Hand-over note: visit to a group of stroke clinics

The clinics want a soft powered exoskeleton glove for the right hand. It opens and closes thumb, index and middle finger, each on its own, in exercises run from a phone. Expect 150 sets a year.

**What it must fit**
- A man's hand to DIN 33402-2: finger joints 21 and 18 mm wide, thumb 22, wrist 175 mm round.
- Joint to joint to tip: index 43, 25, 25 mm; middle 47, 29, 25; thumb 31, 29.
- The clinics' phone, 75 x 154 x 9 mm, held in view and steady when tapped.

**What it must do**
- Bend the fingers from straight to 75° at the knuckles and 80° at the middle joints.
- Open a finger whose middle joint resists with 0.2 N m.
- Hold a 180 g, 65 mm therapy ball.
- Run six open-and-close cycles a minute, for 3 hours away from the mains.
- Never bend a joint back more than 20° at the knuckles or 10° elsewhere, even in a fault.

**Handling and safety**
- No more than 120 g on the hand and 2.2 kg in all.
- Beyond the knuckles, nothing stands more than 8 mm off the skin, and therapists can see skin on the backs of the digits.
- One therapist fits it in five minutes on a hand that won't open by itself.
- A stop that doesn't rely on software. With the power off, one push of 20 N or less frees the hand.
- Whatever stands on the table, phone included, fits in 350 x 350 mm.
- Dry indoor rooms.

**Cost:** €900 at the works.

**Our means:** a small equipment maker with a sewing room, machine shop and assembly benches. Outside suppliers offer moulding, casting, sheet metal, printing, springs, rubber, extrusion, coating and circuit boards.

The designer's answer:

**What the hand asks for**

Lifting 180 g takes 1.8 N. With rubber at a friction of 0.6, the thumb must press with 1.8/(2 × 0.6) = 1.5 N against the fingers. Opening is harder: 0.2 N m at a middle joint, also when it is bent to 90°. The wearer's own joints serve as pivots, so the glove needs no hinges that must line up with them.

**Air or lines**

Air bellows on the backs of the fingers are the obvious soft drive. Within the 8 mm limit, a chamber can be about 6 mm high and 18 mm wide inside, with its middle 14 mm above the joint. Even a full vacuum then opens with only 0.1 N/mm² × 108 mm² × 14 mm = 0.15 N m, and the bellows hide the skin. I choose pulled lines: a flexor and an extensor for each digit.

Six suitable gear motors weigh 6 × 90 = 540 g, against 120 g allowed on the hand. They go on the table, and the lines run through flexible sheaths. Nothing electric is worn.

**Two motors for each digit**

One drum could wind a flexor while it pays out the extensor, but the strokes differ. On the middle finger they are about 58 and 49 mm, which leaves 9 mm of slack or strain. Each line therefore gets its own winch. All six winches share one design; only their stop grooves differ.

The motor is a 22 mm planetary unit giving 0.9 N m. A 22 mm drum winds 0.6 mm line at a radius of 11.3 mm. With 5% lost in the bush, the pull is 0.9 × 0.95/0.0113 = 76 N, or 84 N at the current limit. I estimate that the sheath bends take up to 40%, so about 45 N reaches the hand.

The longest travel, with spare and overrun, is 66 mm. That is 334° of the drum, so a magnet on each spool and an angle chip facing it read the line's position without homing.

**Levers on the fingers**

Each line is a loop with one strand on each side of the digit. The extensor runs in two rails on the back, 11.5 mm above the middle joint. At 90° the lever shrinks to 11.5 × cos 45° = 8.1 mm, which still gives 45 N × 8.1 mm = 0.36 N m before friction in the guides.

The flexor strands run beside the finger and approach its axis toward the tip. Their levers on the straight finger are about 6.5 mm at the middle joint and 3 mm at the end joint, so a pinch doesn't curl the tip. The middle finger's pad lies 45 mm beyond its middle joint and can press with about 45 × 6.5/45 = 6.5 N.

The rails of neighbouring links butt at the straight end of travel: 15° back at the knuckles, and 0 to 5° elsewhere. These stops lie in line with the extensor, so its pull has no lever to bend a joint past them.

**Soft where it bends, stiff where it guides**

Each link has a 1 mm neoprene sleeve, tacked to the next on the joint's axis, where nothing stretches. Nylon rings and thimbles on the sleeves carry the line guides. They are open below, so the ball meets rubber and neoprene. Windows in sleeves and rings show the skin. Every nylon mouth over which a line slides has a ceramic eyelet.

The sheaths push forward on the hand as hard as the lines pull. A knuckle yoke, a palm plate and a thumb splint spread that push into padded cloth that doesn't stretch. The cloth wrap opens along the little finger's side, so a clenched hand is laid in and passes no closed cuff. Two hook straps close it.

**Nylon without moulds**

The glove has ten different nylon pieces. If a simple mould costs €4,000, ten add €267 to each of the first 150 sets, nearly a third of the cost aim. I have them printed from PA12 powder, which also allows slanting line holes and printed stitch holes. Index and middle finger share first ring, thimble, fingertip pad and end sleeve.

**Letting one line go while the other winds**

A motor with 370:1 gearing can't be pulled backward, so the opposing line must come free. A hardened dog on each motor shaft has eight ramped pockets, which drive two pins in the spool in the winding sense only. The opposing motor runs back, its ratchet slips, and the digit draws line against a light take-up spring. On reversal the dog takes hold within 45°, about half a second.

The same pins give the emergency release. A 6 mm rod with a flat passes under all six spools. Pushing its lever rolls the rod through 70° and lifts the spools 1.6 mm; the pins are only 1.2 mm deep in the dogs. A latching stop button breaks the motor supply without software.

**The table unit**

The motors stand in a row on a bent aluminium plate, with the spools in a milled block outside it. The block is aluminium; steel would add about 0.5 kg. The control board lies above the motors. Beside them, with the same phone arm, its 64 mm would widen the unit from 292 to 356 mm, past the limit.

Base, motor plate and phone arm are cut and bent from aluminium sheet, so they need no tooling. The cover is acrylic, bent hot. The phone's ball mount is 132 mm outside the nearest case feet, so its arm has a leg with a fifth foot.

Motors, battery, switches, bushes, sheaths and eyelets are bought. The battery, switch, stop and charger leads each have a plug like no other. One eight-wire lead joins the encoders to the control board.

**Assembly and service**

Motors and case are put together first. The glove is sewn before any line goes in. Each line is threaded round its digit, through its straight sheath and out of the block's empty bore. Its ends are knotted in the spool, and the spool goes in against its springs. The block then sits on two dowels and two screws, so glove, sheaths and spools come off as one unit. Sheath stops screw 3 mm in or out to set the lines.

**Check against the brief**

- **Bend:** met; the lines' travel gives 85° at the finger knuckles for the 75° asked, and 90° at the middle joints for 80°.
- **Backward limit:** to be tested under full pull. The rails meet at 15° at the knuckles and at most 5° elsewhere, but they stand on soft sleeves. If a joint passes 20° or 10°, the rings need firmer seats.
- **Opening:** to be tested. After guide friction I estimate 0.32 N m at the worst angle, less about 0.04 for drawing out the flexor.
- **Ball:** to be tested with the flexors' current cap in place; without it, 6.5 N against the 1.5 N needed. A ball pushed deep toward the little finger may squeeze out; how deep it may lie is still to be worked out.
- **Pace:** met by calculation. 58 mm at 17.5 mm/s takes 3.3 s; with reversals a cycle takes 7.6 s, nearly eight a minute for the six asked.
- **Running time:** to be tested. At the 8 W that I estimate for exercise, it is 11.1 V × 2.6 Ah/8 W = 3.6 h; constant full load would shorten it.
- **Mass:** to be weighed; adding up the pieces gives about 80 g worn and 2.0 kg in all.
- **Height off the skin:** missed by the flexor strands, which stand more than 8 mm off where they cross the knuckles. The solid pieces keep to 6 mm. Before any set goes out, the flexor strands must be kept within 8 mm of the skin over the whole bend, which costs some lever at the knuckle. Where to guide them there, and what lever and stroke that leaves, is still to be worked out. No end of line hangs from the thumb's tip, where it would stand too far off and carry no pull: both ends of the loop are knotted in the spool.
- **Skin in view:** met, by windows of up to 6 x 12 mm on the fingers' backs and one of 4.6 x 12 mm on the thumb's, at its end joint. The thumb's others lie on its side.
- **Table space:** met, about 292 x 280 mm of the 350 x 350 mm allowed, phone included.
- **Phone:** its 75 mm width fits the jaws; steadiness when tapped is to be tested. It is to run the exercises by radio, with software still to be written.
- **Separate digits and stop:** met; each digit has two motors of its own, and the stop's contact breaks their supply.
- **Fit on the hand:** link lengths as asked; sleeve bores of 22, 20 and 24 mm pass joints of 21, 18 and 22 mm. The cuff, for a right hand, is drawn on a wrist 172 mm round; at 175 mm its opening widens from 4 to 7 mm under the straps. It is to be tried on.
- **Dry rooms:** met; the unit has no seals and needs none.
- **Fitting time:** to be tested.
- **Release:** to be tested; I estimate 10 N.
- **Cost:** not costed; pieces and labour must be priced against the €900 before any order. Printed nylon, shared pieces, bent sheet and one winch design serve it.

Some weak spots stay open. A digit's joints can't be placed singly. The thumb's flexor has only 1.5 mm of overrun, so under full load the thumb closes about three quarters. The clinics must say whether that will do; a longer stop groove would add travel. Friction may let one strand of the thumb's or index finger's flexor pull twice as hard as the other. The twist must be worked out, and the sockets re-aimed if it is too much. A hard grip presses the thimbles and ring arms on the finger, so the current limit is set for each wearer. A hand without feeling won't warn of a wrong setting, so a resistor at the driver of each of the three flexor motors also fixes a current cap that no setting can lift. Its value must still be chosen before delivery, by measuring the pressure on the skin and checking that the ball still holds, since its 1.5 N rests on an assumed friction. The thumb's ring is the most stressed nylon piece and needs a cycle test. The model still has the flexor strands too far off the skin.

design.py (build123d, millimetres) builds the pieces and their assembly, and ends with product, the parts list, where each made piece names the folder of its shop programs. Its other words: bodies: what moves as one, the first standing still; joins: how the copies of a body hold; joints: a tree, each at 0 in the pose drawn; after: joints that move first; holds_by: the pair that keeps a setting, or hand, or load; stops: copies that meet at the end of a range; couples: gears, screws, belts and cables; followers: pushed along until they touch; springs: their two ends; cables: drawn only; order: each copy with the way it comes from, and how far; show: about six seconds of the product at work; stands: false if it is held, hung or bolted down; comes_out: pulls right out; flexes: a piece that bends as the hinge; in_place: wound, tied or threaded where it sits; yearly: how many are made in a year; spec: the ratings, loads, sizes and flows of such a product; turn: leaves its place by turning; drives: what moves each axis; tools: tool points with their payload. Part 1 of 4:

FILE: design.py
"""Soft tendon glove for thumb, index and middle finger, with its drive unit and phone holder."""
import functools
import math

from build123d import *


ON = (Align.CENTER, Align.CENTER, Align.MIN)
UNDER = (Align.CENTER, Align.CENTER, Align.MAX)
CUT = Mode.SUBTRACT
ALONG_X, FLIP = Rot(Y=90), Rot(X=180)

# ---------------------------------------------------------------- glove sizes
# The hand's frame lies in the wrist: x to the fingers, y to the thumb, z out of the back of the hand.
HAND = Pos(248, 53, 125) * Rot(Z=-139) * Rot(Y=-11) * Rot(X=3)
THUMB_BONE = 47
THUMB_ROOT = Pos(26, 17, -12) * Rot(Z=12) * Rot(Y=45) * Rot(X=-150) * Pos(THUMB_BONE, 0, 0)  # its pad faces the index finger's
# For each digit: its knuckle and joints; then for each link its length, flexion as drawn, range, and the radius of its sleeve's bore.
# The bores pass a man's knuckles (DIN 33402-2: 21 and 18 wide, thumb 22), and the neoprene stretches for a larger or swollen finger.
# Windows: place along the link, length, width, and angle from its back.
DIGITS = {
    "Index": dict(root=Pos(78, 18.5, 0) * Rot(Z=11), joints=("MCP", "PIP", "DIP"), links=(43, 25, 25), pose=(27, 43, 33), ranges=((-15, 85), (0, 90), (-3, 75)),
                  bores=(11, 10, 9), windows=([(19.5, 6, 12, 0), (30, 3, 5, 72)], [(13.5, 5, 11, 0)], [])),
    "Middle": dict(root=Pos(81, -8.5, 1.5) * Rot(Z=-1), joints=("MCP", "PIP", "DIP"), links=(47, 29, 25), pose=(28, 5, 4), ranges=((-15, 85), (0, 90), (-3, 75)),
                   bores=(11, 10, 9), windows=([(10.5, 3, 7, 10), (34, 2.5, 12, 0)], [(16, 4.5, 11, 0)], [])),
    "Thumb": dict(root=THUMB_ROOT, joints=("MCP", "IP"), links=(31, 29), pose=(11, 9), ranges=((-15, 50), (-5, 70)),
                  bores=(12, 11), windows=([(7, 4, 9, -72), (18.5, 3.5, 9, -68)], [(8.5, 4.5, 8, -68)])),
}
FINGERS = ("Index", "Middle")
LINKS = [(digit, k) for digit, d in DIGITS.items() for k in range(len(d["links"]))]
CLOTH = 1  # sleeves are cloth-backed neoprene with the rubber skin outside; each fits into the one behind it
EAR_R = 3.5  # neighbouring sleeves are tacked together by ears on the joint's axis, where nothing stretches
CREASE, CHEEK_HIGH = 30, 0.6  # degrees that a sleeve is cut back under a joint, and the share of the bore to which it laps beside it
THUMB_LAPS = (14, 6)  # the thumb's sleeves run on under their joints
WINDOW_L, WINDOW_W = 4.6, 12  # lens in the back of a straight joint
WEB_CLEAR, WEB_HIGH, WEB_SIDE = 22, 3, {"Index": 6, "Middle": 20}  # a first sleeve leaves web and palm free: so far past the knuckle, up to this z and y
GUSSETS, GUSSET_BEND = {"Index": (11, 15, 35, 0), "Middle": (12, 9, 0, 3)}, 15  # stretch cloth over a knuckle: how far behind and before it, its lean to the thumb, its lower edge
PAD_START, TIP_SHORT = 13, 0.8  # where the rubber fingertip begins, and how far its inside ends short of the link
# Rings and thimbles are open below, so they spring over a knuckle, and what is gripped meets rubber.
RING_WALL, RING_BACK, RING_GAP, CORNER_R = 1.6, 48, 0.6, 1  # wall, degrees each side of the back, play at a joint, corner radius
ARM_FLARE = 0.35  # a ring's arms widen to their roots by this share of the way to its ends; in a hard grip they also lean on the finger's sides
RING_SLOT = (23, 12.6, 5)  # between its rails the first ring starts only here, and blends into them: length, width, corner radius
HOOD_LOW, VENT_D = 1.5, 2  # lower edge of a thimble's hood; vents over the nail
# Two rails on the back of each link carry the extensor from joint to joint. They butt at the end of the joint's range,
# in line with the pull, so that no pull bends a joint backward
RAIL_R, RAIL_OUT, RAIL_ANGLE, RAIL_FOOT, RAIL_END = 1.75, 2.1, 35, 3, 9
THUMB_HORN_R = 2.3  # the thumb base's horns run aslant, and are fuller, to keep a wall of 0.9 round the line's way
# The flexor's two strands run beside a digit, ever nearer its axis, so that a pinch doesn't curl the end joint.
# Each guide's rear and front mouth: distance from the joint there, and degrees below the side
FINGER_GUIDES = (((23, 45), (9, 30)), ((8, 28), (5, 18)), ((4.5, 12), (14, 12)))
THUMB_GUIDES = (((14, 42), (5, 15)), ((5, 12), (17, 12)))
GUIDE_OUT = 1.9
LINE_D, LINER_D, LINER_BORE, LINER_L, LINER_SEAT, LINER_INSET, LINER_FLARE = 0.6, 1.6, 0.8, 3, 1.7, 0.2, 0.3  # a smooth liner in every mouth
LINER_PROUD = 0.2  # a flexor's loop slides over its thimble as the strands even out, so it turns on liners that stand out of their guides

# The skin from forearm to knuckles: x, y0, y1, z0, z1, height of the widest line, fullness.
ARM = [(-128 + 16 * k, -y, y, -low, high, mid, 2) for k, (y, low, high, mid) in
       enumerate([(39, 23, 50, 14), (38, 23.5, 46, 13), (36.5, 24, 42, 12), (35, 24.5, 38, 10), (33.5, 24.5, 34, 8), (32, 24.5, 30, 7), (30.5, 24.5, 26, 6)])]
PALM = [(-16, -30, 30, -25, 24, 5, 2), (0, -30, 30, -25, 24, 5, 2), (16, -30, 30, -25, 22, 5, 2), (32, -42, 29, -25, 17, 0, 2.3),
        (50, -52, 27, -20, 13.5, -3, 2.8), (68, -55, 28, -16.5, 11.5, -5, 3.2)]
THENAR = [(-48, 9), (-40, 12.5), (-30, 13.2), (-22, 12.5), (-14, 11.6)]  # ball of the thumb: x behind its knuckle, radius
WEB, WEB_R = [(34, 19, -10), (53, 19, -7), (44, 21, -30)], 7  # corners and half the thickness of the web between thumb and index
BARE_FINGERS = [(Pos(77, -32.5, -2) * Rot(Z=-10), (44, 27, 23), (16, 20, 6), 9), (Pos(74, -46, -4) * Rot(Z=-22), (33, 20, 20), (28, 20, 10), 8)]
# The wrap is three panels of padded loop velour that doesn't stretch, so the sheaths' push goes to the wrist.
# It is open from end to end on the little finger's side, and folds back about the thumb's side like a book: the hand is laid in, and passes no closed ring.
WRAP_EASE, WRAP_T = 0.1, 1.5
WRAP_OUT = WRAP_EASE + WRAP_T
SEAM = Pos(0, 0, 4) * Rot(Y=8)  # the side seam and the opening lie in this plane
WRAP_START, WRAP_END, FLAP_END, PALM_END = -12, 65, 36, 65.5
FLAP, FLAP_R, FLAP_NOTCH = Pos(0, 0, PALM[0][5]), 30.2, (34, 31, 31, 142.5)  # the cuff flap's axis and radius; its notch for the thumb, sized like a window
UNDER_SEAM_Y, OPENING_W = 1, 4  # seam under the wrist; gap that the straps draw in
# Folds of the cuff: angle round the wrist from the thumb's side, width in degrees, height, drift in degrees a mm.
FOLDS = [(36, 9, 3.2, 0.3), (64, 9, 3.4, 0.25), (98, 13, 4.2, 0), (132, 10, 3.4, -0.2)]
FOLD_RISE = (0.9, 0.8, 1, 0.6, 0, 0)  # their share at each row of PALM
PLATE_T, FLESH_ROOM = 1.8, 0.4  # wall of splint, yoke and palm plate; their play round bare skin
SPLINT_X, SPLINT_TOP, SPLINT_R, SPLINT_FRONT = 34, 6, 14, 65  # the splint laps over all three panels, on the side away from the opening
SPLINT_UNDER, SPLINT_Y, SPLINT_NOTCH = (24, -16), -7, (46, 15)  # its lap under the hand: start, edge, and corner of the notch for the palm plate
# Two hook tapes are sewn on the back, and close the opening on the palm panel's velour: rear edge, width, z of both ends
STRAPS, STRAP_T = {"Wrist strap": (-9, 25, 10), "Hand strap": (41, 20, 26)}, 1.5
STRAP_SIDE = Rot(X=102)  # a strap's z points out of the opening
YOKE_X, YOKE_FRONT, YOKE_Y, YOKE_LOW = 49, 69, -22, 6.5  # plate behind the knuckles
# A hood over each knuckle carries the two horns to their tips, and spreads their load: x from the horns' tips, half width, top
KNUCKLE_HOOD = [(-26, 6, 13.5), (-21, 9.5, 16.6), (-14, 12, 17.6), (-7, 13.2, 16.8), (-1.5, 13.5, 15.2)]
YOKE_BEAM = (66, 72, -17, 9, 10.5, 14.3)  # it ties the hoods to the plate and to each other: x, y and z from and to
PLATE_AT, PLATE_SIZE, PLATE_R = (51, -5), (24, 32), 6  # plate in the palm
# The thumb's base: x and radius of its outside; the angle from its back at which it opens for the web, and how wide
BASE_ROWS, BASE_OPEN, BASE_OPEN_ARC = [(-41, 16.6), (-30, 17.3), (-16, 16.6), (-5, 15.4)], -146, 76
BASE_BUTTRESS, BUTTRESS_W = [(-3, 3.3), (-8, 3.3), (-18, 15), (-3, 15)], 6  # a rib behind the flexor's socket, in the socket's x and z
SHEATH_D, SHEATH_BORE = 3, 1.5
SHEATH_SEAT, SHEATH_WAY = 2.9, 1.8  # a sheath is a push fit in its brass ends, whose holes are wider than its bore
FERRULE_D, FERRULE_L, FERRULE_DEEP, COLLAR_D, COLLAR_T = 4.4, 8, 5.5, 5.8, 1  # its collar takes the sheath's push
BELL, BELL_LEAVE = ((0.9, 1.1), (1.4, 0.23), (1.8, 0)), 1  # a ferrule's mouth flares in two cones: radius, depth; a strand leaves it so far off the axis
SOCKET_D, SOCKET_SHORT, SOCKET_PLAY, SOCKET_ROOM, SOCKET_FOOT = 7.2, 0.5, 0.3, 1.5, 6.5  # it ends short of the ferrule's nose, so a line touches only the bell
# Sheath sockets: the ferrule's nose lies at the origin and the tendon leaves along +x.
SOCKETS = {
    ("Index", "extensor"): DIGITS["Index"]["root"] * Pos(-17, 0, 16.2) * Rot(Z=22) * Rot(Y=16),
    ("Middle", "extensor"): DIGITS["Middle"]["root"] * Pos(-15, 0, 15.6) * Rot(Y=16),
    ("Index", "flexor"): Pos(64, 9.5, -21.5) * Rot(Z=30) * Rot(Y=-16),
    ("Middle", "flexor"): Pos(63, -8, -23.5) * Rot(Z=15) * Rot(Y=-16),
    ("Thumb", "extensor"): THUMB_ROOT * Pos(-16, 0, 17.6) * Rot(Z=-28) * Rot(Y=12),
    ("Thumb", "flexor"): THUMB_ROOT * Pos(-6, 10, -20) * Rot(Z=-33) * Rot(Y=2) * Rot(X=25),  # aimed between the ring's two guides
}
# Every nylon piece that is sewn has its stitch holes printed in, for doubled Tex 70 polyester thread
STITCH_D, STITCH_PITCH, STITCH_REACH = 1.2, 4, 5
# On a digit, pairs of holes on both sides: x, and angle from the link's back
RING_STITCHES = {
    ("Index", 0): [(25.5, 12), (34.5, 14), (38, 14), (22.5, 78), (26, 78), (26.5, 100), (30, 100)],
    ("Index", 1): [(5, 13), (8.5, 13), (19, 10), (12, 72), (15.5, 72), (12, 88), (15.5, 88)],
    ("Middle", 1): [(6, 13), (9.5, 13), (21, 13), (24.5, 13), (14, 72), (17.5, 72), (14, 88), (17.5, 88)],
    ("Index", 2): [(5, 12), (8.5, 12), (11.5, 50), (11.5, 70), (8, 70)],
    ("Thumb", 0): [(5, 14), (8.5, 14), (14, 14), (17.5, 14), (22.5, 14), (26, 14), (16, 98), (19.5, 94)],
    ("Thumb", 1): [(5, 12), (8.5, 12), (11.5, 20), (11.5, 38)],
}
GUSSET_STITCHES, BASE_STITCHES = [(-8, 42), (-5, 43), (-6, 7)], [(-1.5, 90), (1.5, 90)]
# On the hand, rows of holes: first and last place, and the way they point
YOKE_STITCHES = [((52, -16, 15), (52, 16, 14), (0, 0, 1)), ((56, -19.5, 15), (64, -19.5, 14), (0, 0, 1)), ((56, 22.5, 10), (64, 24.5, 9), (0, 1, 1)), ((56, 4, 15), (64, 4, 14), (0, 0, 1))]
PLATE_STITCHES = [((44, -18, -24), (60, -18, -21), (0, 0, 1)), ((42, -14, -25), (42, -10, -25), (0, 0, 1)), ((46, -14.5, -24), (58, -14.5, -21), (0, 0, 1)),
                  ((49, -3, -23), (61, -1.5, -20), (0, 0, 1))]
SPLINT_STITCHES = [((46, 29, 3), (62, 28.5, 3), (0, 1, 0.3)), ((54, 29.5, -1), (62, 29.5, -1), (0, 1, 0)), ((26.5, -4.5, -27), (38.5, -4.5, -26), (0, 0, 1)),
                   ((26.5, -1, -27), (38.5, -1, -26), (0, 0, 1)), ((26, 3, -27), (30, 3, -26), (0, 0, 1))]

# ---------------------------------------------------------------- drive unit sizes
# The unit's frame lies in the underside of its base: x along the motors, y to the rear.
FOOT_D, FOOT_H = 16, 8
UNIT = Pos(-208, -47, FOOT_H) * Rot(Z=26) * Pos(-61, 5, 0)
SHEET, BEND_R = 2, 2
CASE_W, CASE_FRONT, CASE_REAR, CASE_H, WALL_R = 108, -92, 92, 63, 6.5
LIP_H, LIP_R, LIP_SHORT, RELIEF_W, RELIEF_DEEP = 18, 3, 25, 2.5, 6
FEET = [(x, y) for x in (-42, 44) for y in (-72, 72)]
COVER_T, COVER_R, COVER_LOW, COVER_HIGH, COVER_CORNER = 3, 6, 2, 45, 4  # its right side ends above the spool block
COVER_SCREW_Y, COVER_SCREW_Z, COVER_HOLE, WASHER_T = (-55, 55), {-1: 11, 1: 50.5}, 4.2, 0.5  # the wide holes take up the bends' scatter
VENT_W, VENT_L, VENT_X, VENT_Z = 3.5, 22, 5, 34
VENT_Y = [12 * k for k in range(-5, 6)]
LEAD_IN, GLUE_GAP = 0.3, 0.1
M3_CLEAR, M4_CLEAR, M5_CLEAR, TAPPING_PILOT = 3.4, 4.5, 5.5, 2.3
CLINCH = {3: (4.2, 6.3, 1.5), 4: (5.4, 7.9, 2)}  # self-clinching nuts: hole, body, height

TENDONS = [(digit, tendon) for tendon in ("flexor", "extensor") for digit in ("Thumb", "Index", "Middle")]  # front to rear
MOTOR_PITCH, MOTOR_FIRST, AXIS_Z = 26, 16, 17
MOTOR_Y = sorted(side * (MOTOR_FIRST + k * MOTOR_PITCH) for side in (-1, 1) for k in range(3))
MOTOR_D, GEARBOX_L, CAN_D, CAN_L, TERMINAL_AT, TERMINAL_L = 22, 26.8, 21.9, 32, 7.2, 6
PILOT_D, PILOT_H, MOTOR_PCD, MOTOR_THREAD, MOTOR_THREAD_L = 12, 2, 17, 2.5, 4  # face of a 22 mm planetary gearbox
SHAFT_D, SHAFT_L, SHAFT_FLAT, FLAT_L = 4, 12, 1.5, 8
MOTOR_TORQUE, MOTOR_AMPS, LIMIT_AMPS, VOLTS = 0.9, 0.45, 0.5, 11.1  # four stages, 370 to 1
MOTOR_RPM = 20 * VOLTS / 12 * 0.8  # on the pack, under load
MOTOR_HOLES = [(MOTOR_PCD / 2 * math.cos(math.radians(a)), MOTOR_PCD / 2 * math.sin(math.radians(a))) for a in (0, 180, 90, 270)]
MOTOR_SCREWS, MOTOR_SCREW_CLEAR, PILOT_HOLE = MOTOR_HOLES[:2], 2.9, 12.1
# The motors sit on a plate, the case's right wall, and the spools in a block outside it.
WALL_L, WALL_H, WALL_FOOT, WALL_EAR, WALL_EAR_H = 174, 41, 16, 16, 56
WALL_SCREWS = [(CASE_W / 2 - 10.5, y) for y in (-55, 0, 55)]
BLOCK = UNIT * Pos(CASE_W / 2, 0, AXIS_Z) * Plane.YZ.location  # on the plate's outer face: x to the rear, y up, z along the shafts
WINCH_PLACES = [BLOCK * Pos(y, 0, 0) for y in MOTOR_Y]
MOTORS = [place * Pos(0, 0, -SHEET) for place in WINCH_PLACES]
# A dog seats on the end of its shaft's flat, with a set screw on the flat. The pockets in its face are a ratchet: turning clockwise,
# their steep ends drive the spool's two pins; turning back faster than the line is drawn, their ramps slip under the pins.
DOG_Z, DOG_FACE, DOG_HUB, DOG_D, DOG_T, DOG_PLAY = SHAFT_L - FLAT_L - SHEET, 11.5, 10, 18, 2.5, 0.06
SET_SCREW_Z, SET_SCREW_L = 5.5, 4
POCKETS, POCKET_W, POCKET_DEEP, POCKET_FLAT, POCKET_L, POCKET_HEADING = 8, 2.5, 1.3, 0.3, 2.7, -101
BLOCK_L, BLOCK_T, BLOCK_BELOW, BLOCK_ABOVE, BLOCK_R = 168, 38, 15, 20, 2
BLOCK_STEP, SPINE = 20.5, [(24, 24.5), (20, 33), (15, BLOCK_T)]  # beyond the step the block narrows round its bores: width, top
GUARD_D, GUARD_DEEP, WELL_D, WELL_DEEP = 24, 19, 16.5, 31  # the close bore round a spool keeps its line on; the springs lie in the well
BUSH_BORE, BUSH_SEAT, BUSH_PRESS, BUSH_L, BUSH_YIELD = 6, 10, 0.03, 16, 0.95  # ISO 2795 sintered bush; share of the torque that its friction leaves
SPOOL_START, SPOOL_D, SPOOL_BACK, SPOOL_END, SKIRT_BORE = 7.4, 23.6, 17, BLOCK_T + 3.2, 18.5  # a spool's skirt reaches over its dog to the release rod
DRUM_D, DRUM_Z, DRUM_W = 22, 14.6, 2.4  # a digit's whole stroke is less than a turn, so each angle read is one length of line
SPOOL_LIFT, SHOULDER_D, JOURNAL_D = 1.8, 10, BUSH_BORE - 0.06  # it slides so far in its bush; the journal leaves room for hard anodising
JOURNAL_Z = BLOCK_T - BUSH_L - SPOOL_LIFT
CLIP_GROOVE, CLIP_D, CLIP_T, CLIP_W, CLIP_Z = 4, 9, 0.7, 0.8, BLOCK_T + 0.2  # DIN 6799
PIN_D, PIN_L, PIN_SEAT, PIN_AT, PIN_OUT = 2, 6, 1.98, 7, 1.2  # ISO 8734
STOP_PIN_L, STOP_PIN_AT, STOP_PIN_DEEP, STOP_PIN_ANGLE = 8, 9.2, 4, 270
# Each spool's stop pin has a groove of its own length: the line's stroke, a little to spare at the paying-out end, and an overrun at the winding end
# for what the sheath shortens under load. The thumb's flexor has little, since its stroke is short and it grips half closed.
GROOVE_W, GROOVE_DEEP, SPARE_LINE, OVERRUN, THUMB_OVERRUN = 2.5, 4, 1, 7, 1.5
KNOT_D, KNOT_AT, KNOT_DEEP, LINE_HOLE = 3.5, 7.5, 4, 1.5  # both ends of a line are knotted in a hole in the spool's back
MAGNET_D, MAGNET_H, MAGNET_SEAT = 4, 1.5, 4.05
WIND_R = (DRUM_D + LINE_D) / 2
SPRING_L = WELL_DEEP - SPOOL_BACK
RATCHET_WIRE, RATCHET_D, RATCHET_COILS, RATCHET_FREE = 0.55, 11.6, 3, 22  # it presses the spool on its dog with 1.8 N
# A left-hand torsion spring lies round it, and winds the line in with 1.5 to 4 N: wire, mean diameter, turns from tang to tang, degrees of preload
TAKE_UP_WIRE, TAKE_UP_D, TAKE_UP_TURNS, TAKE_UP_PRELOAD = 0.7, 13.7, 15.375, 470
TANG_AT, TANG_L, TANG_R, TANG_HOLE, TANG_ANGLE, COIL_GAP = 7, 4, 1.4, 1.2, 180, 0.35
SPOOL_TANG, BLOCK_TANG = (Rot(Z=TANG_ANGLE + 360 * turns) * Pos(TANG_AT, 0) for turns in (TAKE_UP_TURNS, 0))
# The release: a rod with one long flat passes under all six skirts. One push down on its lever rolls the rod onto its round,
# which lifts every spool's pins out of its dog, under load too. With the lever raised again they drop into the next pockets.
ROD_D, ROD_AT, ROD_FLAT, ROD_JOURNAL, ROD_HOLE, ROD_SLOT = 6, (-10.5, 6), 1.1, 6, 6.1, 6.2
RELEASE_FACE = Pos(-BLOCK_L / 2, *ROD_AT) * Rot(Y=-90)  # on the block's front end: x outward, y up
RELEASE = BLOCK * RELEASE_FACE
LEVER_T, LEVER_W, LEVER_L, LEVER_HUB, LEVER_PLAY, LEVER_UP, LEVER_SWING = 2.5, 9, 81, 11, 0.2, 65, 70
PADDLE_L, PADDLE_W, LEVER_HEEL = 28, 16, [(0, 0), (50, LEVER_W / 2), (12, 11.5), (-2, 5)]  # the heel carries the push past the slot
PEG_AT, PEG_D, PEG_L, PEG_THREAD, PEG_TAPPED, PEG_HEAD = 9, 4, 4, 4.5, 5.5, (7, 1.8)  # a DIN 923 shoulder screw in the lever's slot stops it both ways
PEG_WASHER, WAVE_T = (9, 4.3, 0.8), 0.5  # a wave washer under its head keeps the lever where it is put
BLOCK_SCREWS, BLOCK_SCREW_L = [(-42, 16), (42, 16)], 25
DOWELS, DOWEL_D, DOWEL_L, DOWEL_DEEP, DOWEL_SEAT, DOWEL_HOLE = [(-55, 13), (55, 13)], 4, 12, 6, 3.98, 4.1
ENCODER_SCREWS, BLOCK_THREAD = (-80, -29, 29, 80), 6.5
STOP_THREAD, STOP_THREAD_L, STOP_RELIEF_D, STOP_RELIEF_W, STOP_D, STOP_H, STOP_SEAT = 5, 14, 3.8, 1.6, 8, 8, 6
STOP_PITCH, STOP_TAPPED, STOP_OUT, LINE_WAY, LINE_WAY_DEEP, LOCK_NUT_H = 0.8, 10, 7, 3.5, 18, 2.5  # a stop screws 3 in or out, to set its line
FEED_GROOVE, FEED_GROOVE_D = Rot(Z=20) * Pos(10.6, 0), 5  # along each close bore, from its mouth to the line's way: the line lies in it while the spool goes in
STOP_PLACES, STOP_Z = [(CASE_W / 2 + DRUM_Z, y + WIND_R) for y in MOTOR_Y], AXIS_Z + BLOCK_ABOVE + STOP_OUT

BOARD_T, BOARD_HOLE, BOARD_R, STANDOFF_L, SPACER_L, GUARD_GAP = 1.6, 3.2, 3, 30, 7, 3
CONTROL_X, CONTROL_W, CONTROL_L = 14, 64, 176
CONTROL_SCREWS = [(x, y) for x in (-27, 19) for y in (-82.5, 0, 82.5)]
CONTROL = UNIT * Pos(CONTROL_X, 0, SHEET + STANDOFF_L)
ENCODER_SIZE, ENCODER_Z, GUARD_OPENING = (BLOCK_L, SPINE[-1][0]), BLOCK_T + SPACER_L + BOARD_T, (24, 8)
ENCODER = BLOCK * Pos(0, 0, ENCODER_Z) * Rot(Y=180)  # its chips face the magnets, and its socket faces out
# JST series: pitch, body beyond the end pins, body before and behind them, heights of socket and plug, pin, hole.
JST = {"XH": (2.5, 2.45, 2.35, 3.4, 7, 9.8, 0.64, 1), "VH": (3.96, 1.95, 3.7, 4.8, 9.4, 16.5, 1.14, 1.7), "NV": (5, 2.5, 3.7, 4.8, 9.4, 17, 1.14, 1.7)}
# Sockets on the boards: series, ways, x, y, turn. Battery, switch, stop button and charger each have a plug like no other.
# The middle one of three ways is empty, so that a two-way plug or socket that is forced on closes no circuit.
CONTROL_SOCKETS = {**{f"motor {k + 1}": ("XH", 2, -26, y, 90) for k, y in enumerate(MOTOR_Y)}, "charger": ("XH", 3, 26, 74, 90), "thermistor": ("XH", 2, 26, 62, 90),
                   "battery": ("VH", 3, -16, 81, 0), "switch": ("VH", 2, -3, 81, 0), "stop": ("NV", 2, 7.5, 81, 0), "encoders": ("XH", 8, 26, -18, 90)}
ENCODER_SOCKET = ("XH", 8, 0, 0, 0)
ENCODER_PLUG = BLOCK * Pos(0, 0, ENCODER_Z - BOARD_T)
PACK_AT, PACK_SIZE, PACK_PLAY = (-36.5, 30), (68, 19, 56), 0.3  # three 18650 cells on edge
PACK = Pos(*PACK_AT) * Rot(Z=90)
CRADLE_WALL, CRADLE_FLOOR, CRADLE_H, CRADLE_BOSS_D, CRADLE_BOSS_H = 2, 3, 26, 8, 13
CRADLE_SCREWS = [(-22, -16), (22, -16)]
FOAM_SIZE = (50, 12, 3)  # the cover squeezes it by a third
STOP_BUTTON_AT, STOP_BUTTON_HOLE = (-35, -38), 16.2
ROCKER_AT, ROCKER_CUT = (-32, 50), (19.4, 13)  # cut-out of a 21 x 15 rocker switch in a 2 mm panel
JACK_AT, JACK_HOLE = (-36, 13), 8.2  # 5.5 x 2.1 barrel socket with an M8 neck
FRONT_WALL = Plane((0, CASE_FRONT, 0), x_dir=(1, 0, 0), z_dir=(0, -1, 0))
REAR_WALL = Plane((0, CASE_REAR, 0), x_dir=(1, 0, 0), z_dir=(0, -1, 0))
LIP_FROM, LIP_TO = CASE_FRONT + LIP_SHORT, CASE_REAR - LIP_SHORT
RELIEFS = [(-CASE_W / 2, y) for y in (LIP_FROM - RELIEF_W / 2, LIP_TO + RELIEF_W / 2)]
FLOOR_SCREWS = [(CONTROL_X + x, y) for x, y in CONTROL_SCREWS] + WALL_SCREWS + [(PACK_AT[0] - y, PACK_AT[1] + x) for x, y in CRADLE_SCREWS]
SIDE_SCREWS = [Pos(side * CASE_W / 2, y, z) * Rot(Y=90 * side) for side, z in COVER_SCREW_Z.items() for y in COVER_SCREW_Y]  # on the outer faces of lip and motor plate
BUTTON_D, BUTTON_COLLAR, BUTTON_COLLAR_H, BUTTON_HEAD, BUTTON_HEAD_H, BUTTON_RISE, BUTTON_TRAVEL = 16, 20, 5, 30, 14, 27, 4
BUTTON_PANEL, BUTTON_NECK, BUTTON_NUT_H, BUTTON_DEEP, BUTTON_BLOCK, BUTTON_TAB = 2, 9.5, 4, 28, (8.8, 17.8), (2.8, 0.5, 6)
BUTTON_TABS = BUTTON_BLOCK[1] - 1.6 * BUTTON_TAB[0]
BUTTON = UNIT * Pos(*STOP_BUTTON_AT, CASE_H + COVER_T) * Rot(Z=90)
ROCKER_RIM, ROCKER_DEPTH, ROCKER_TILT, ROCKER_TAB, ROCKER_TABS = (21, 15, 2), 12.5, 10, (0.8, 4.8, 7.5), (0, 7)
ROCKER = UNIT * FRONT_WALL.location * Pos(*ROCKER_AT)
JACK_DEEP = 13
JACK = UNIT * REAR_WALL.location * Pos(*JACK_AT) * Rot(X=180)

# ---------------------------------------------------------------- phone holder sizes
ARM_T, ARM_W, ARM_START, ARM_SCREWS, ARM_HOLE, ARM_CORNER = 5, 20, -8, (2, 42), 3.6, 8
BALL_X, BALL_Z, BALL_D, STUD_L, STUD_D, NECK_D, NECK_L, STUD_THREAD = 176, 51, 17, 42, 12, 7, 14, 11  # the usual 17 mm holder ball
LEG_X, LEG_TOE, LEG_R = 186, 36, 7.5  # the arm's leg stands on the table behind the phone
NECK_BLEND, NECK_TAPER = 2, 6
ARM_PLACES = [FRONT_WALL.location * Pos(x, BALL_Z) for x in ARM_SCREWS]
STUD = UNIT * Pos(BALL_X, CASE_FRONT - ARM_T, BALL_Z) * Rot(X=90)
HOLDER = UNIT * Pos(BALL_X, CASE_FRONT - ARM_T - STUD_L, BALL_Z) * Rot(Z=5) * Rot(X=65) * Rot(Z=-13)  # origin in the ball
PHONE_W, PHONE_L, PHONE_T, PHONE_R, PHONE_UP, SCREEN_SIZE = 75, 154, 9, 9, 18, (67, 134, 0.5)
PHONE_EYES, PHONE_EYE_D = [(-27, 71), (19, 71)], 3  # camera and sensor in the top bezel
BAR_Z, BAR_T, BAR_W, BAR_END = 4, 11, 36, 30
FIXED_JAW_T, JAW_T, JAW_W, JAW_H = 10, 8, 32, 10
PAD_SIZE, PAD_SQUEEZE = (26, 8, 1.5), 0.2
JAW_X, GUIDE_Z = PHONE_W / 2 + PAD_SIZE[2] - PAD_SQUEEZE, BAR_Z + BAR_T / 2
GUIDE_D, GUIDE_L, GUIDE_Y, GUIDE_SEAT, GUIDE_CLEAR, GUIDE_DEEP = 4, 26, 11, 7, 4.4, 20
CAP_D, CAP_T, CAP_GAP, CAP_PCD = 32, 4.1, 0.8, 24.6
KNOB_D, KNOB_H, KNOB_SCREW_L, KNOB_TURNS, INSERT_D, INSERT_L = 15, 9, 30, 6, 5, 8
CAP_SCREWS = PolarLocations(CAP_PCD / 2, 3, 30).locations
GUIDES = [(side * GUIDE_Y, GUIDE_Z) for side in (-1, 1)]
JAW_TOP = BAR_Z + BAR_T + JAW_H
BLEND_ANGLE = math.asin((NECK_D / 2 + NECK_BLEND) / (BALL_D / 2 + NECK_BLEND))
NECK_END = (NECK_D / 2, STUD_L - (BALL_D / 2 + NECK_BLEND) * math.cos(BLEND_ANGLE))
BALL_START = (BALL_D / 2 * math.sin(BLEND_ANGLE), STUD_L - BALL_D / 2 * math.cos(BLEND_ANGLE))

# ---------------------------------------------------------------- the sheaths' run, from the unit to the glove
SHEATH_RISE, SHEATH_LEAD = 56, 12  # straight up to this height over the unit's base; straight before a ferrule's nose
BAND, BAND_D, BAND_W, BUNDLE_R = Pos(-39, 29, 90) * Rot(Z=47) * Rot(Y=48), 13, 10, 2
BUNDLE = {"Thumb": 90, "Index": -30, "Middle": -150}  # each extensor's place round the band's axis
# Points of each span; an extensor has one span before the band and one behind it.
SPANS = {
    ("Thumb", "flexor"): [[(-159, -90, 102), (-116, -80, 99), (-93, -52, 39), (-74, -4, 5), (2, 49, 46), (27, 63, 64), (80, 89, 70), (142, 114, 60), (218, 84, 91), (210, 42, 93)]],
    ("Index", "flexor"): [[(-171, -70, 99), (-126, -67, 95), (-94, -56, 54), (-55, -23, 23), (-2, 23, 56), (50, 50, 79), (89, 64, 81), (152, 78, 76), (198, 56, 79), (210, 31, 88)]],
    ("Middle", "flexor"): [[(-185, -50, 100), (-122, -61, 96), (-72, -45, 34), (-50, -23, 26), (-19, 10, 56), (37, 44, 91), (86, 59, 85), (149, 72, 79), (192, 62, 93), (202, 30, 104)]],
    ("Thumb", "extensor"): [[(-201, -22, 90), (-124, -28, 76), (-60, 12, 69)],
                            [(-11, 55, 100), (36, 67, 96), (90, 73, 80), (163, 111, 82), (220, 122, 88), (249, 89, 90), (246, 40, 92)]],
    ("Index", "extensor"): [[(-213, -1, 93), (-112, -22, 75), (-48, 17, 75)],
                            [(-16, 43, 106), (16, 62, 115), (90, 78, 78), (172, 120, 91), (214, 126, 115), (237, 99, 138), (234, 56, 157)]],
    ("Middle", "extensor"): [[(-228, 23, 90), (-140, -14, 84), (-57, 9, 75)],
                             [(-11, 52, 117), (56, 80, 98), (86, 83, 79), (148, 122, 80), (232, 176, 95), (279, 148, 124), (254, 99, 150), (220, 50, 160)]],
}


# ---------------------------------------------------------------- the digits
def link_frame(digit, k):
    """Link k of a digit in the hand's frame: origin in the joint behind it, x along it, y the joint's axis."""
    return joint_frame(digit, k) * Rot(Y=DIGITS[digit]["pose"][k])


def joint_frame(digit, k):
    """Joint k, lined up with the link behind it."""
    d = DIGITS[digit]
    return link_frame(digit, k - 1) * Pos(d["links"][k - 1], 0, 0) if k else d["root"]


def is_last(digit, k):
    return k + 1 == len(DIGITS[digit]["links"])


def point(frame, *p):
    return (frame * Pos(*p)).position


def heading(frame, *v):
    return (point(frame, *v) - frame.position).normalized()


def tan(degrees):
    return math.tan(math.radians(degrees))


def station(x, slant=0):
    """A plane across a link; a positive slant leans its top toward the fingertip."""
    return Plane(Pos(x, 0, 0) * Rot(Y=slant) * Plane.YZ.location)


def disc(plane, r):
    return Face(Wire.make_circle(r, plane))


def lofted(sections):
    return Solid.make_loft([s.outer_wire() for s in sections])


def slab(x0, x1, y0=-80, y1=80, z0=-80, z1=80):
    return Solid.make_box(x1 - x0, y1 - y0, z1 - z0, Plane((x0, y0, z0)))


def bead(start, end, r):
    """A rod along x with round ends."""
    with BuildPart() as rod:
        with BuildSketch():
            with Locations(((start + end) / 2, 0)):
                SlotOverall(end - start, 2 * r)
            split(bisect_by=Plane.XZ)
        revolve(axis=Axis.X)
    return rod.part


def barrel(r):
    """A long cylinder about x, with its seam below."""
    return Solid.make_cylinder(r, 120, Plane((-60, 0, 0), x_dir=(0, 0, -1), z_dir=(1, 0, 0)))


def around(x, r, angle):
    """A place on a link, at an angle from its back toward +y."""
    return Vector(x, r * math.sin(math.radians(angle)), r * math.cos(math.radians(angle)))


def ring_shift(digit, k):
    """Both fingers have the same first ring, which is set from the joint before it."""
    return DIGITS[digit]["links"][0] - DIGITS["Index"]["links"][0] if digit in FINGERS and not k else 0


def butt(digit, k, side, behind=False):
    """The face where two rails meet at joint k, about the line's mouth: on the link before the joint, or behind it in the joint's frame."""
    d = DIGITS[digit]
    stop = d["ranges"][k][0]
    mouth = around(0, d["bores"][max(k - 1, 0)] + CLOTH + RAIL_OUT, side * RAIL_ANGLE)
    face = Plane(Pos(ring_shift(digit, k), 0, 0) * Rot(Y=-stop / 2) * Plane(mouth, x_dir=mouth.normalized(), z_dir=(1, 0, 0)).location)
    return Plane(Rot(Y=stop) * face.location) if behind else face


def across(place):
    """A plane across a link through a place on it, with its x pointing outward."""
    return Plane(place, x_dir=Vector(0, place.Y, place.Z).normalized(), z_dir=(1, 0, 0))


def rail_ends(digit, k, side):
    """Rear and front face of a rail on link k; -1 is the horn on the hand, in the knuckle's frame."""
    d = DIGITS[digit]
    if k < 0:
        socket, end = d["root"].inverse() * SOCKETS[digit, "extensor"], butt(digit, 0, side, behind=True)
        aim = point(socket.inverse(), *end.origin)
        bell = point(socket, *(BELL_LEAVE * Vector(0, aim.Y, aim.Z).normalized()))
        return across(bell + 0.03 * (end.origin - bell)), end
    if is_last(digit, k):
        return butt(digit, k, side), across(around(RAIL_END, d["bores"][k] + CLOTH + RAIL_OUT + 0.5, side * RAIL_ANGLE))
    return butt(digit, k, side), Plane(Pos(d["links"][k], 0, 0) * butt(digit, k + 1, side, behind=True).location)


def guide_ends(digit, k, side):
    """Rear and front face of a flexor's guide on link k."""
    d, ((rear, low), (front, high)) = DIGITS[digit], (FINGER_GUIDES if digit in FINGERS else THUMB_GUIDES)[k]
    r = d["bores"][k] + CLOTH + GUIDE_OUT
    return across(around(rear + ring_shift(digit, k), r, side * (90 + low))), across(around(d["links"][k] - front, r, side * (90 + high)))


def rail(rear, front, r=RAIL_R):
    """A rib between two faces, round on top."""
    with BuildPart() as rib:
        for face in (rear, front):
            with BuildSketch(face):
                with Locations((-RAIL_FOOT / 2, 0)):
                    SlotCenterToCenter(RAIL_FOOT, 2 * r)
        loft(ruled=True)
    return rib.part


def rail_way(rear, front, slit=True, beyond=1):
    """The line's hole through a rib. A slit between the liners lets the powder out; a horn is left whole, and cleared with a wire."""
    run = front.origin - rear.origin
    with BuildPart() as way:
        along = Plane(rear.origin - run.normalized(), x_dir=run.cross(rear.x_dir + front.x_dir).normalized(), z_dir=run)
        with BuildSketch(along):
            Circle(LINER_SEAT / 2)
        extrude(amount=run.length + 1 + beyond)
        if slit and run.length > 4 * LINER_L:
            with BuildSketch(along.offset(LINER_L + 2)):
                Rectangle(LINE_D + 0.4, 2 * RAIL_R, align=(Align.CENTER, Align.MAX))
            extrude(amount=run.length - 2 * LINER_L - 2)
    return way.part


def liner_places(rear, front):
    """Each liner's flared end lies just inside its mouth."""
    run = (front.origin - rear.origin).normalized()
    return [Plane(end.origin + way * (LINER_INSET + LINER_D / 2 * tan(run.get_angle(end.z_dir))), z_dir=way).location for end, way in ((rear, run), (front, -run))]


def make_liner():
    r, hole = LINER_D / 2, LINER_BORE / 2
    return turned([(hole, LINER_FLARE * 2), (hole + LINER_FLARE / 3, LINER_FLARE * 2 / 3), (hole + LINER_FLARE, 0), (r, 0), (r, LINER_L), (hole, LINER_L)])


def side_view(outline, radius=0, ears=()):
    """The room inside an outline of x, z, with ears on the joints' axes."""
    with BuildPart() as room:
        with BuildSketch(Plane.XZ):
            Polygon(*outline, align=None)
            if radius:
                fillet(vertices(), radius)
            if ears:
                with Locations(*[(x, 0) for x in ears]):
                    Circle(EAR_R)
        extrude(amount=20, both=True)
    return room.part


def lens(x, length, width, angle, r):
    """A cutter for an oval opening in cloth that is rolled about x; its wall is square to the cloth."""
    with BuildPart() as cutter:
        for share in (0.5, 1.5):
            with BuildSketch(Plane(Pos(x, 0, 0) * Rot(X=-angle)).offset(share * r)):
                Ellipse(length / 2, share * width / 2)
        loft()
    return cutter.part


def windows(digit, k):
    """Cutters for the lenses in link k: its own, and the halves at the joints that have no gusset."""
    d = DIGITS[digit]
    joints = [x for x, there in ((0, k > 0), (d["links"][k], not is_last(digit, k))) if there]
    return [lens(*window, d["bores"][k]) for window in d["windows"][k] + [(x, WINDOW_L, WINDOW_W, 0) for x in joints]]


def sleeve_room(digit, k):
    """A sleeve's side view."""
    d = DIGITS[digit]
    bore, length, tall = d["bores"][k], d["links"][k], d["bores"][k] + 4
    lean = [tall * tan(-low / 2) for low, _ in d["ranges"]]
    if digit in FINGERS and not k:
        start = GUSSETS[digit][1] / math.cos(math.radians(d["pose"][0] / 2))
        rear = [(start - z * tan(d["pose"][0] / 2), z) for z in (tall, -tall)]
    else:
        high = CHEEK_HIGH * bore if k else EAR_R
        rear = [(lean[k] + RING_GAP, tall), (RING_GAP, high + 1.5), (-EAR_R, high - 1), (-EAR_R, -EAR_R / 2)]
        rear += [(EAR_R * tan(CREASE), -EAR_R), (tall * tan(CREASE), -tall)] if digit in FINGERS else [(-THUMB_LAPS[k], -tall)]
    if is_last(digit, k):
        front = [(PAD_START, -tall), (PAD_START, tall)]
    else:
        front = [(length + x, z) for x, z in ((-tall * tan(CREASE), -tall), (-EAR_R * tan(CREASE), -EAR_R), (EAR_R - 1, -EAR_R / 2), (EAR_R - 1, EAR_R / 2),
                                              (-RING_GAP, EAR_R), (-lean[k + 1] - RING_GAP, tall))]
    return side_view(rear + front, CORNER_R)


def sleeve_cutters(digit, k):
    if digit not in FINGERS or k:
        return windows(digit, k)
    with BuildPart() as relief:
        with BuildSketch(Plane.XZ.offset(-WEB_SIDE[digit])):
            Polygon((-10, WEB_HIGH), (WEB_CLEAR - 8, WEB_HIGH), (WEB_CLEAR, -WEB_HIGH - 2), (WEB_CLEAR, -20), (-10, -20), align=None)
            fillet(vertices().filter_by_position(Axis.Y, -10, 10).filter_by_position(Axis.X, 0, 30), 4)
        extrude(amount=40)
    return windows(digit, k) + [relief.part]


def make_sleeve(digit, k):
    bore = DIGITS[digit]["bores"][k]
    with BuildPart() as sleeve:
        add(sleeve_room(digit, k))
        add(barrel(bore + CLOTH), mode=Mode.INTERSECT)
        add(barrel(bore), mode=CUT)
        add(sleeve_cutters(digit, k), mode=CUT)
    return sleeve.part


def gusset_frame(digit):
    return DIGITS[digit]["root"] * Rot(Y=DIGITS[digit]["pose"][0] / 2) * Rot(X=-GUSSETS[digit][2])


def knuckle_form(digit, r):
    """A bent knuckle, in its gusset's frame."""
    ends = [point(gusset_frame(digit).inverse() * frame, x, 0, 0) for frame, x in ((joint_frame(digit, 0), -2 * r), (link_frame(digit, 0), 2 * r))]
    with BuildPart() as form:
        with BuildLine() as path:
            FilletPolyline(ends[0], (0, 0, 0), ends[1], radius=GUSSET_BEND)
        with BuildSketch(Plane(ends[0], x_dir=ends[0].cross(Vector(0, 1, 0)).normalized(), z_dir=-ends[0])):
            Circle(r)
        sweep(path=path.line)
    return form.part


def make_gusset(digit):
    bore, (behind, before, _, low) = DIGITS[digit]["bores"][0], GUSSETS[digit]
    with BuildPart() as gusset:
        add(knuckle_form(digit, bore + CLOTH))
        add(slab(-behind, before, z0=low), mode=Mode.INTERSECT)
        add(knuckle_form(digit, bore), mode=CUT)
    return gusset.part


def arm_outline(digit, k):
    """The corners of a ring's or thimble's arm, from its front edge round the guide to its rear edge."""
    rear, front = (end.origin for end in guide_ends(digit, k, 1))
    return [(front.X, front.Z - 1), (rear.X, rear.Z - 1)]


def ribs(digit, k):
    return [ends(digit, k, side) for ends in (rail_ends, guide_ends) for side in (-1, 1)]


def stitch_pairs(places, r):
    """Places of stitch holes on both sides of a link."""
    return [Pos(x, 0, 0) * Rot(X=side * angle) * Pos(0, 0, r) for x, angle in places for side in (-1, 1)]


def stitch_rows(rows):
    """Places of stitch holes at even steps along rows."""
    places = []
    for first, last, pointing in rows:
        run = Vector(last) - Vector(first)
        steps = round(run.length / STITCH_PITCH)
        places += [Plane(Vector(first) + run * (k / steps), z_dir=pointing).location for k in range(steps + 1)]
    return places


def make_ring(digit, k):
    d = DIGITS[digit]
    r, (front, rear) = d["bores"][k] + CLOTH, arm_outline(digit, k)
    start, end = (face.origin.X + way * RING_GAP for face, way in zip(rail_ends(digit, k, 1), (1, -1)))
    low = r * math.cos(math.radians(RING_BACK))
    outline = [(start, low), (start, r + 3), (end, r + 3), (end, low), (front[0] + ARM_FLARE * (end - front[0]), low), front, rear, (rear[0] + ARM_FLARE * (start - rear[0]), low)]
    cutters = windows(digit, k)
    if digit in FINGERS and not k:
        length, width, corner = RING_SLOT
        with BuildPart() as slot:
            with BuildSketch():
                RectangleRounded(2 * length, width, corner)
            extrude(amount=2 * r)
        cutters = cutters[1:] + [Pos(-ring_shift("Middle", 0), 0, 0) * windows("Middle", 0)[1], slot.part]
    with BuildPart() as ring:
        add(side_view(outline, CORNER_R))
        add(barrel(r + RING_WALL), mode=Mode.INTERSECT)
        add(cutters, mode=CUT)
        for ends in ribs(digit, k):
            add(rail(*ends))
        for ends in ribs(digit, k):
            add(rail_way(*ends), mode=CUT)
        add(barrel(r), mode=CUT)
        with Locations(*stitch_pairs(RING_STITCHES[digit, k], r)):
            Cylinder(STITCH_D / 2, 2 * STITCH_REACH, mode=CUT)
    return ring.part


def fingertip(digit, grow):
    """The inside of a rubber fingertip, grown by a wall."""
    d = DIGITS[digit]
    return bead(-30, d["links"][-1] - TIP_SHORT + grow, d["bores"][-1] + grow)


def make_finger_pad(digit):
    with BuildPart() as pad:
        add(fingertip(digit, CLOTH))
        add(fingertip(digit, 0), mode=CUT)
        split(bisect_by=station(PAD_START))
    return pad.part


def make_thimble(digit):
    d = DIGITS[digit]
    k, bore, tip = len(d["links"]) - 1, d["bores"][-1], d["links"][-1]
    (front, rear), start = arm_outline(digit, k), rail_ends(digit, k, 1)[0].origin.X + RING_GAP
    low = (bore + CLOTH) * math.cos(math.radians(RING_BACK))
    outline = [(start, low), (start, 2 * bore), (tip + 5, 2 * bore), (tip + 5, HOOD_LOW), (front[0] + 4, HOOD_LOW), front, rear, (rear[0], low)]
    with BuildPart() as thimble:
        add(fingertip(digit, CLOTH + RING_WALL))
        add(side_view(outline, CORNER_R), mode=Mode.INTERSECT)
        for cutter in windows(digit, k):
            add(cutter, mode=CUT)
        for ends in ribs(digit, k):
            add(rail(*ends))
        for ends in ribs(digit, k):
            add(rail_way(*ends, beyond=LINER_L), mode=CUT)
        add(fingertip(digit, CLOTH), mode=CUT)
        with Locations(*[Pos(tip - bore - TIP_SHORT, 0, 0) * Rot(X=a) * Rot(Y=35) for a in (-22, 22)]):
            Cylinder(VENT_D / 2, 2 * bore, align=ON, mode=CUT)
        with Locations(*stitch_pairs(RING_STITCHES[digit, k], bore + CLOTH)):
            Cylinder(STITCH_D / 2, 2 * STITCH_REACH, mode=CUT)
    return thimble.part


# ---------------------------------------------------------------- the wrap and what is sewn on it
def girth(row, grow, folds=0):
    """One section of the hand, grown by a wall; folds is the share of the cuff's folds that stands on it."""
    x, y0, y1, z0, z1, mid, n = row

    def place(angle):
        c, s = math.cos(math.radians(angle)), math.sin(math.radians(angle))
        out = folds * sum(high * math.exp(-(((angle - at - drift * x + 180) % 360 - 180) / wide) ** 2) for at, wide, high, drift in FOLDS)
        size = (abs(c) ** n + abs(s) ** n) ** (-1 / n)
        return Vector(x, (y0 + y1) / 2 + ((y1 - y0) / 2 + out) * size * c, mid + ((z1 - mid if s > 0 else mid - z0) + out) * size * s)

    angles = [225 + 6 * k for k in range(60)]  # the loft's seam lies on the little finger's side
    points = [place(a) + grow * (place(a + 1) - place(a - 1)).cross(Vector(1, 0, 0)).normalized() for a in angles]
    return Face(Wire([Edge.make_spline(points, periodic=True, parameters=list(range(61)))]))


@functools.cache
def palm_form(grow, folded=True):
    return lofted([girth(row, grow, rise * folded) for row, rise in zip(PALM, FOLD_RISE)])


@functools.cache
def thenar_form(grow):
    with BuildPart() as ball:
        with BuildSketch():
            with BuildLine():
                outline = Spline(*[(x, r + grow) for x, r in THENAR])
                Polyline(outline @ 0, (THENAR[0][0] - grow, 0), (THENAR[-1][0], 0), outline @ 1)
            make_face()
        revolve(axis=Axis.X)
    return THUMB_ROOT * ball.part


@functools.cache
def web_form(grow):
    a, b, c = map(Vector, WEB)
    plane, r = Plane(a, x_dir=b - a, z_dir=(b - a).cross(c - a)), WEB_R + grow
    with BuildPart() as web:
        with BuildSketch(plane):
            Polygon(*[tuple(plane.to_local_coords(p))[:2] for p in (a, b, c)], align=None)
            offset(amount=r)
        extrude(amount=r, both=True)
        fillet(web.edges().filter_by(lambda e: abs(plane.to_local_coords(e.center()).Z) > r / 2), r - 1)
    return web.part

PANELS = {"Hand wrap": slab(WRAP_START, WRAP_END, z0=0), "Palm panel": slab(WRAP_START, WRAP_END, y1=UNDER_SEAM_Y, z1=-OPENING_W)}
FLAP_ROOM = FLAP.inverse() * SEAM * slab(WRAP_START, FLAP_END, y0=UNDER_SEAM_Y, z1=0)


def make_panel(name):
    """In the frame of the side seams."""
    with BuildPart() as panel:
        add(SEAM.inverse() * palm_form(WRAP_OUT))
        add(PANELS[name], mode=Mode.INTERSECT)
        add(SEAM.inverse() * palm_form(WRAP_EASE), mode=CUT)
    return panel.part


def make_cuff_flap():
    """Its notch follows the splint's mouth, under the splint's rim."""
    with BuildPart() as flap:
        add(FLAP_ROOM)
        add(barrel(FLAP_R + WRAP_T), mode=Mode.INTERSECT)
        add([barrel(FLAP_R), lens(*FLAP_NOTCH, FLAP_R)], mode=CUT)
    return flap.part


def make_splint():
    """A stiff shell round the thumb's root and over its web, which holds the thumb opposed."""
    x, z = SPLINT_UNDER
    with BuildPart() as splint:
        with BuildSketch(Plane.XZ.offset(-SPLINT_Y)):
            Polygon((SPLINT_FRONT, SPLINT_TOP), (SPLINT_X, SPLINT_TOP), (SPLINT_X, z), (x, z - 8), (x, -60), (SPLINT_FRONT, -60), align=None)
            fillet(vertices().group_by(Axis.Y)[-1].sort_by(Axis.X)[0], SPLINT_R)
        extrude(amount=-60)
        add(slab(SPLINT_NOTCH[0], 80, y1=SPLINT_NOTCH[1], z1=0), mode=CUT)
        add(palm_form(WRAP_OUT + PLATE_T), mode=Mode.INTERSECT)
        add(web_form(FLESH_ROOM + PLATE_T))
        add(thenar_form(FLESH_ROOM + PLATE_T))
        add(THUMB_ROOT * (barrel(BASE_ROWS[1][1]) & slab(THENAR[-1][0] - 1, 20)), mode=CUT)  # the thumb's hole
        for form in (palm_form(WRAP_OUT), web_form(FLESH_ROOM), thenar_form(FLESH_ROOM)):
            add(form, mode=CUT)
        with Locations(*stitch_rows(SPLINT_STITCHES)):
            Cylinder(STITCH_D / 2, 2 * STITCH_REACH, mode=CUT)
    return splint.part


def make_strap(name):
    """Hook tape round the edge of the hand, in the straps' frame."""
    x, width, ends = STRAPS[name]
    with BuildPart() as strap:
        add(slab(x, x + width, z0=ends))
        add(STRAP_SIDE.inverse() * palm_form(WRAP_OUT + STRAP_T), mode=Mode.INTERSECT)
        add(STRAP_SIDE.inverse() * palm_form(WRAP_OUT), mode=CUT)
    return strap.part


def socket_boss(tendon):
    """Holds a ferrule, on a foot toward the hand."""
    with BuildPart() as boss:
        with BuildSketch(station(COLLAR_T - FERRULE_L)):
            with Locations((0, SOCKET_FOOT / 2 * (1 if tendon == "flexor" else -1))):
                SlotCenterToCenter(SOCKET_FOOT, SOCKET_D, rotation=90)
        extrude(amount=FERRULE_L - COLLAR_T - SOCKET_SHORT)
        fillet(boss.faces().filter_by(Axis.X).edges(), 0.5)
    return boss.part


def socket_bore():
    """The ferrule's way in, its seat, and free room before its bell."""
    with BuildPart() as bore:
        with BuildSketch():
            r, collar, mouth = (FERRULE_D + SOCKET_PLAY) / 2, (COLLAR_D + SOCKET_PLAY) / 2, COLLAR_T - FERRULE_L
            Polygon((mouth - FERRULE_L - 2, 0), (mouth - FERRULE_L - 2, collar), (mouth, collar), (mouth, r + 0.15), (mouth + 0.5, r), (SOCKET_ROOM, r), (SOCKET_ROOM, 0), align=None)
        revolve(axis=Axis.X)
    return bore.part


def horns(digit):
    """From the extensor's socket to the faces that stop the knuckle, in the knuckle's frame."""
    return [rail_ends(digit, -1, side) for side in (-1, 1)]


def knuckle_hood(digit):
    """In the knuckle's frame."""
    tips = horns(digit)[0][1].origin.X
    with BuildPart() as hood:
        for x, half, top in KNUCKLE_HOOD:
            with BuildSketch(station(tips + x)):
                Ellipse(half, top)
        loft()
        split(bisect_by=Plane.XY.offset(YOKE_LOW))
    return hood.part


def make_yoke():
    sockets = [SOCKETS[digit, "extensor"] for digit in FINGERS]
    r = DIGITS["Index"]["bores"][0] + CLOTH
    with BuildPart() as yoke:
        with BuildSketch(Plane.XY.offset(YOKE_LOW)) as outline:
            with Locations((YOKE_X, YOKE_Y)):
                Rectangle(YOKE_FRONT - YOKE_X, 56, align=Align.MIN)
            fillet(outline.vertices().group_by(Axis.X)[0].sort_by(Axis.Y)[0], 8)
            fillet(outline.vertices().group_by(Axis.X)[0].sort_by(Axis.Y)[-1], 16)
        extrude(amount=20)
        add(palm_form(WRAP_OUT + PLATE_T), mode=Mode.INTERSECT)
        add(slab(*YOKE_BEAM))
        for digit in FINGERS:
            with Locations(DIGITS[digit]["root"]):
                add(knuckle_hood(digit))
                for ends in horns(digit):
                    add(rail(*ends))
        with Locations(*sockets):
            add(socket_boss("extensor"))
        add(palm_form(WRAP_OUT), mode=CUT)
        for digit in FINGERS:
            with Locations(DIGITS[digit]["root"]):
                add(barrel(r) & slab(-GUSSETS[digit][0] - 3 * RING_GAP, 30), mode=CUT)
                add(barrel(r - CLOTH - FLESH_GAP / 2) & slab(KNUCKLE_HOOD[0][0], 30), mode=CUT)
                for ends in horns(digit):
                    add(rail_way(*ends, slit=False), mode=CUT)
        with Locations(*sockets):
            add(socket_bore(), mode=CUT)
        with Locations(*stitch_rows(YOKE_STITCHES), *[DIGITS[digit]["root"] * place for digit in FINGERS for place in stitch_pairs(GUSSET_STITCHES, r)]):
            Cylinder(STITCH_D / 2, 2 * STITCH_REACH, mode=CUT)
    return yoke.part


def make_palm_plate():
    sockets = [SOCKETS[digit, "flexor"] for digit in FINGERS]
    with BuildPart() as plate:
        with BuildSketch():
            with Locations(PLATE_AT):
                RectangleRounded(*PLATE_SIZE, PLATE_R)
        extrude(amount=-30)
        add(palm_form(WRAP_OUT + 2 * PLATE_T, folded=False), mode=Mode.INTERSECT)
        with Locations(*sockets):
            add(socket_boss("flexor"))
        add(palm_form(WRAP_OUT), mode=CUT)
        add(palm_form(WRAP_OUT + PLATE_T) & slab(0, SPLINT_NOTCH[0] + GLUE_GAP, y0=SPLINT_Y - GLUE_GAP), mode=CUT)  # its rebate locates it on the splint
        add(web_form(FLESH_ROOM + PLATE_T + GLUE_GAP), mode=CUT)
        add(thenar_form(3 * PLATE_T), mode=CUT)
        with Locations(*sockets):
            add(socket_bore(), mode=CUT)
        with Locations(*stitch_rows(PLATE_STITCHES)):
            Cylinder(STITCH_D / 2, 2 * STITCH_REACH, mode=CUT)
    return plate.part


def make_thumb_base():
    """A saddle on the splint, open toward the web; in the frame of the thumb's knuckle."""
    local, r = THUMB_ROOT.inverse(), DIGITS["Thumb"]["bores"][0] + CLOTH
    sockets = {tendon: local * SOCKETS["Thumb", tendon] for tendon in ("extensor", "flexor")}
    with BuildPart() as base:
        with BuildSketch(Plane(Rot(X=90 - BASE_OPEN + BASE_OPEN_ARC / 2))):
            with BuildLine():
                outside = Spline(*BASE_ROWS)
                Polyline(outside @ 0, (BASE_ROWS[0][0], r - 1), (BASE_ROWS[-1][0], r - 1), outside @ 1)
            make_face()
        revolve(axis=Axis.X, revolution_arc=360 - BASE_OPEN_ARC)
        add(bead(-30, 30, r + RING_WALL) & side_view([(-8, 1 - EAR_R), (0, 1 - EAR_R), (0, EAR_R - 1), (-8, 2 * EAR_R)], ears=[0]))
        for ends in horns("Thumb"):
            add(rail(*ends, THUMB_HORN_R))
        for tendon, place in sockets.items():
            add(place * socket_boss(tendon))
        with BuildSketch(Plane(sockets["flexor"] * Plane.XZ.location)):
            Polygon(*BASE_BUTTRESS, align=None)
        extrude(amount=BUTTRESS_W / 2, both=True)
        add(local * thenar_form(FLESH_ROOM + PLATE_T) & slab(-60, THENAR[-1][0] - 1), mode=CUT)
        add(barrel(THENAR[2][1] + FLESH_ROOM + PLATE_T + GLUE_GAP) & slab(-60, THENAR[2][0] + 2), mode=CUT)  # it slides on along the thumb
        add(local * web_form(FLESH_ROOM + PLATE_T), mode=CUT)
        add(local * palm_form(WRAP_OUT + PLATE_T), mode=CUT)
        add(barrel(r), mode=CUT)
        for ends in horns("Thumb"):
            add(rail_way(*ends, slit=False), mode=CUT)
        with Locations(*sockets.values()):
            add(socket_bore(), mode=CUT)
        with Locations(*stitch_pairs(BASE_STITCHES, r)):
            Cylinder(STITCH_D / 2, 2 * STITCH_REACH, mode=CUT)
    return base.part


# ---------------------------------------------------------------- the wearer's hand, a prop; it has no webs between its fingers
FLESH_GAP, CREASE_ANGLE = 0.1, 46
KNUCKLES = {"Index": (21.6, 19.8, 17.8), "Middle": (21.6, 19.8, 17.8), "Thumb": (23.6, 21.8)}  # widths of the joints


def ball_r(digit, k):
    return KNUCKLES[digit][k] / 2


def shaft(outline, next_joint=None, next_r=None):
    """Flesh between two joints, notched at the creases and hollowed for the next knuckle."""
    start, end, slope = outline[0][0], outline[-1][0], tan(CREASE_ANGLE)
    with BuildPart() as flesh:
        with BuildSketch():
            with BuildLine():
                side = Spline(*outline)
                Polyline(side @ 0, (start, 0), (end, 0), side @ 1)
            make_face()
        revolve(axis=Axis.X)
        with BuildSketch(Plane.XZ):
            with Locations(*[(x, 0.5) for x in (0, next_joint) if x is not None]):
                Polygon((0, 0), (-15 * slope, -15), (15 * slope, -15), align=None)
        extrude(amount=15, both=True, mode=CUT)
        if next_r:
            with Locations((next_joint, 0, 0)):
                Sphere(next_r + FLESH_GAP, rotation=(90, 0, 0), mode=CUT)
    return flesh.part


def make_phalanx(digit, k):
    d = DIGITS[digit]
    length, r, knuckle = d["links"][k], d["bores"][k] - FLESH_GAP, ball_r(digit, k)
    with BuildPart() as phalanx:
        Sphere(knuckle, rotation=(90, 0, 0))
        if is_last(digit, k):
            end = length - TIP_SHORT - d["bores"][k]
            add(shaft([(0, r - 0.3), (4, r - 0.15), (end, r - 0.1)]))
            with Locations((end, 0, 0)):
                Sphere(r, rotation=(90, 0, 0))
        else:
            ahead = ball_r(digit, k + 1)
            add(shaft([(0, knuckle - 0.3), (length / 3, r - 0.05), (2 * length / 3, r - 0.2), (length, ahead - 0.3)], length, ahead))
    return phalanx.part


def bare_finger(root, links, angles, r):
    sections, frame = [disc(Plane(root * station(-18).location), r - 1), disc(Plane(root * station(-9).location), r + 0.5)], root
    for length, angle, size in zip(links, angles, (r + 1.5, r, r - 1)):
        sections.append(disc(Plane(frame * Rot(Y=angle / 2) * station(0).location), size))
        frame = frame * Rot(Y=angle)
        sections.append(disc(Plane(frame * station(length / 2).location), size - 1.2))
        frame = frame * Pos(length, 0, 0)
    return lofted(sections + [disc(Plane(frame * station(x).location), (r - 2.2) * f) for x, f in ((-6, 0.95), (-3, 0.8), (-1, 0.52), (0, 0.15))])
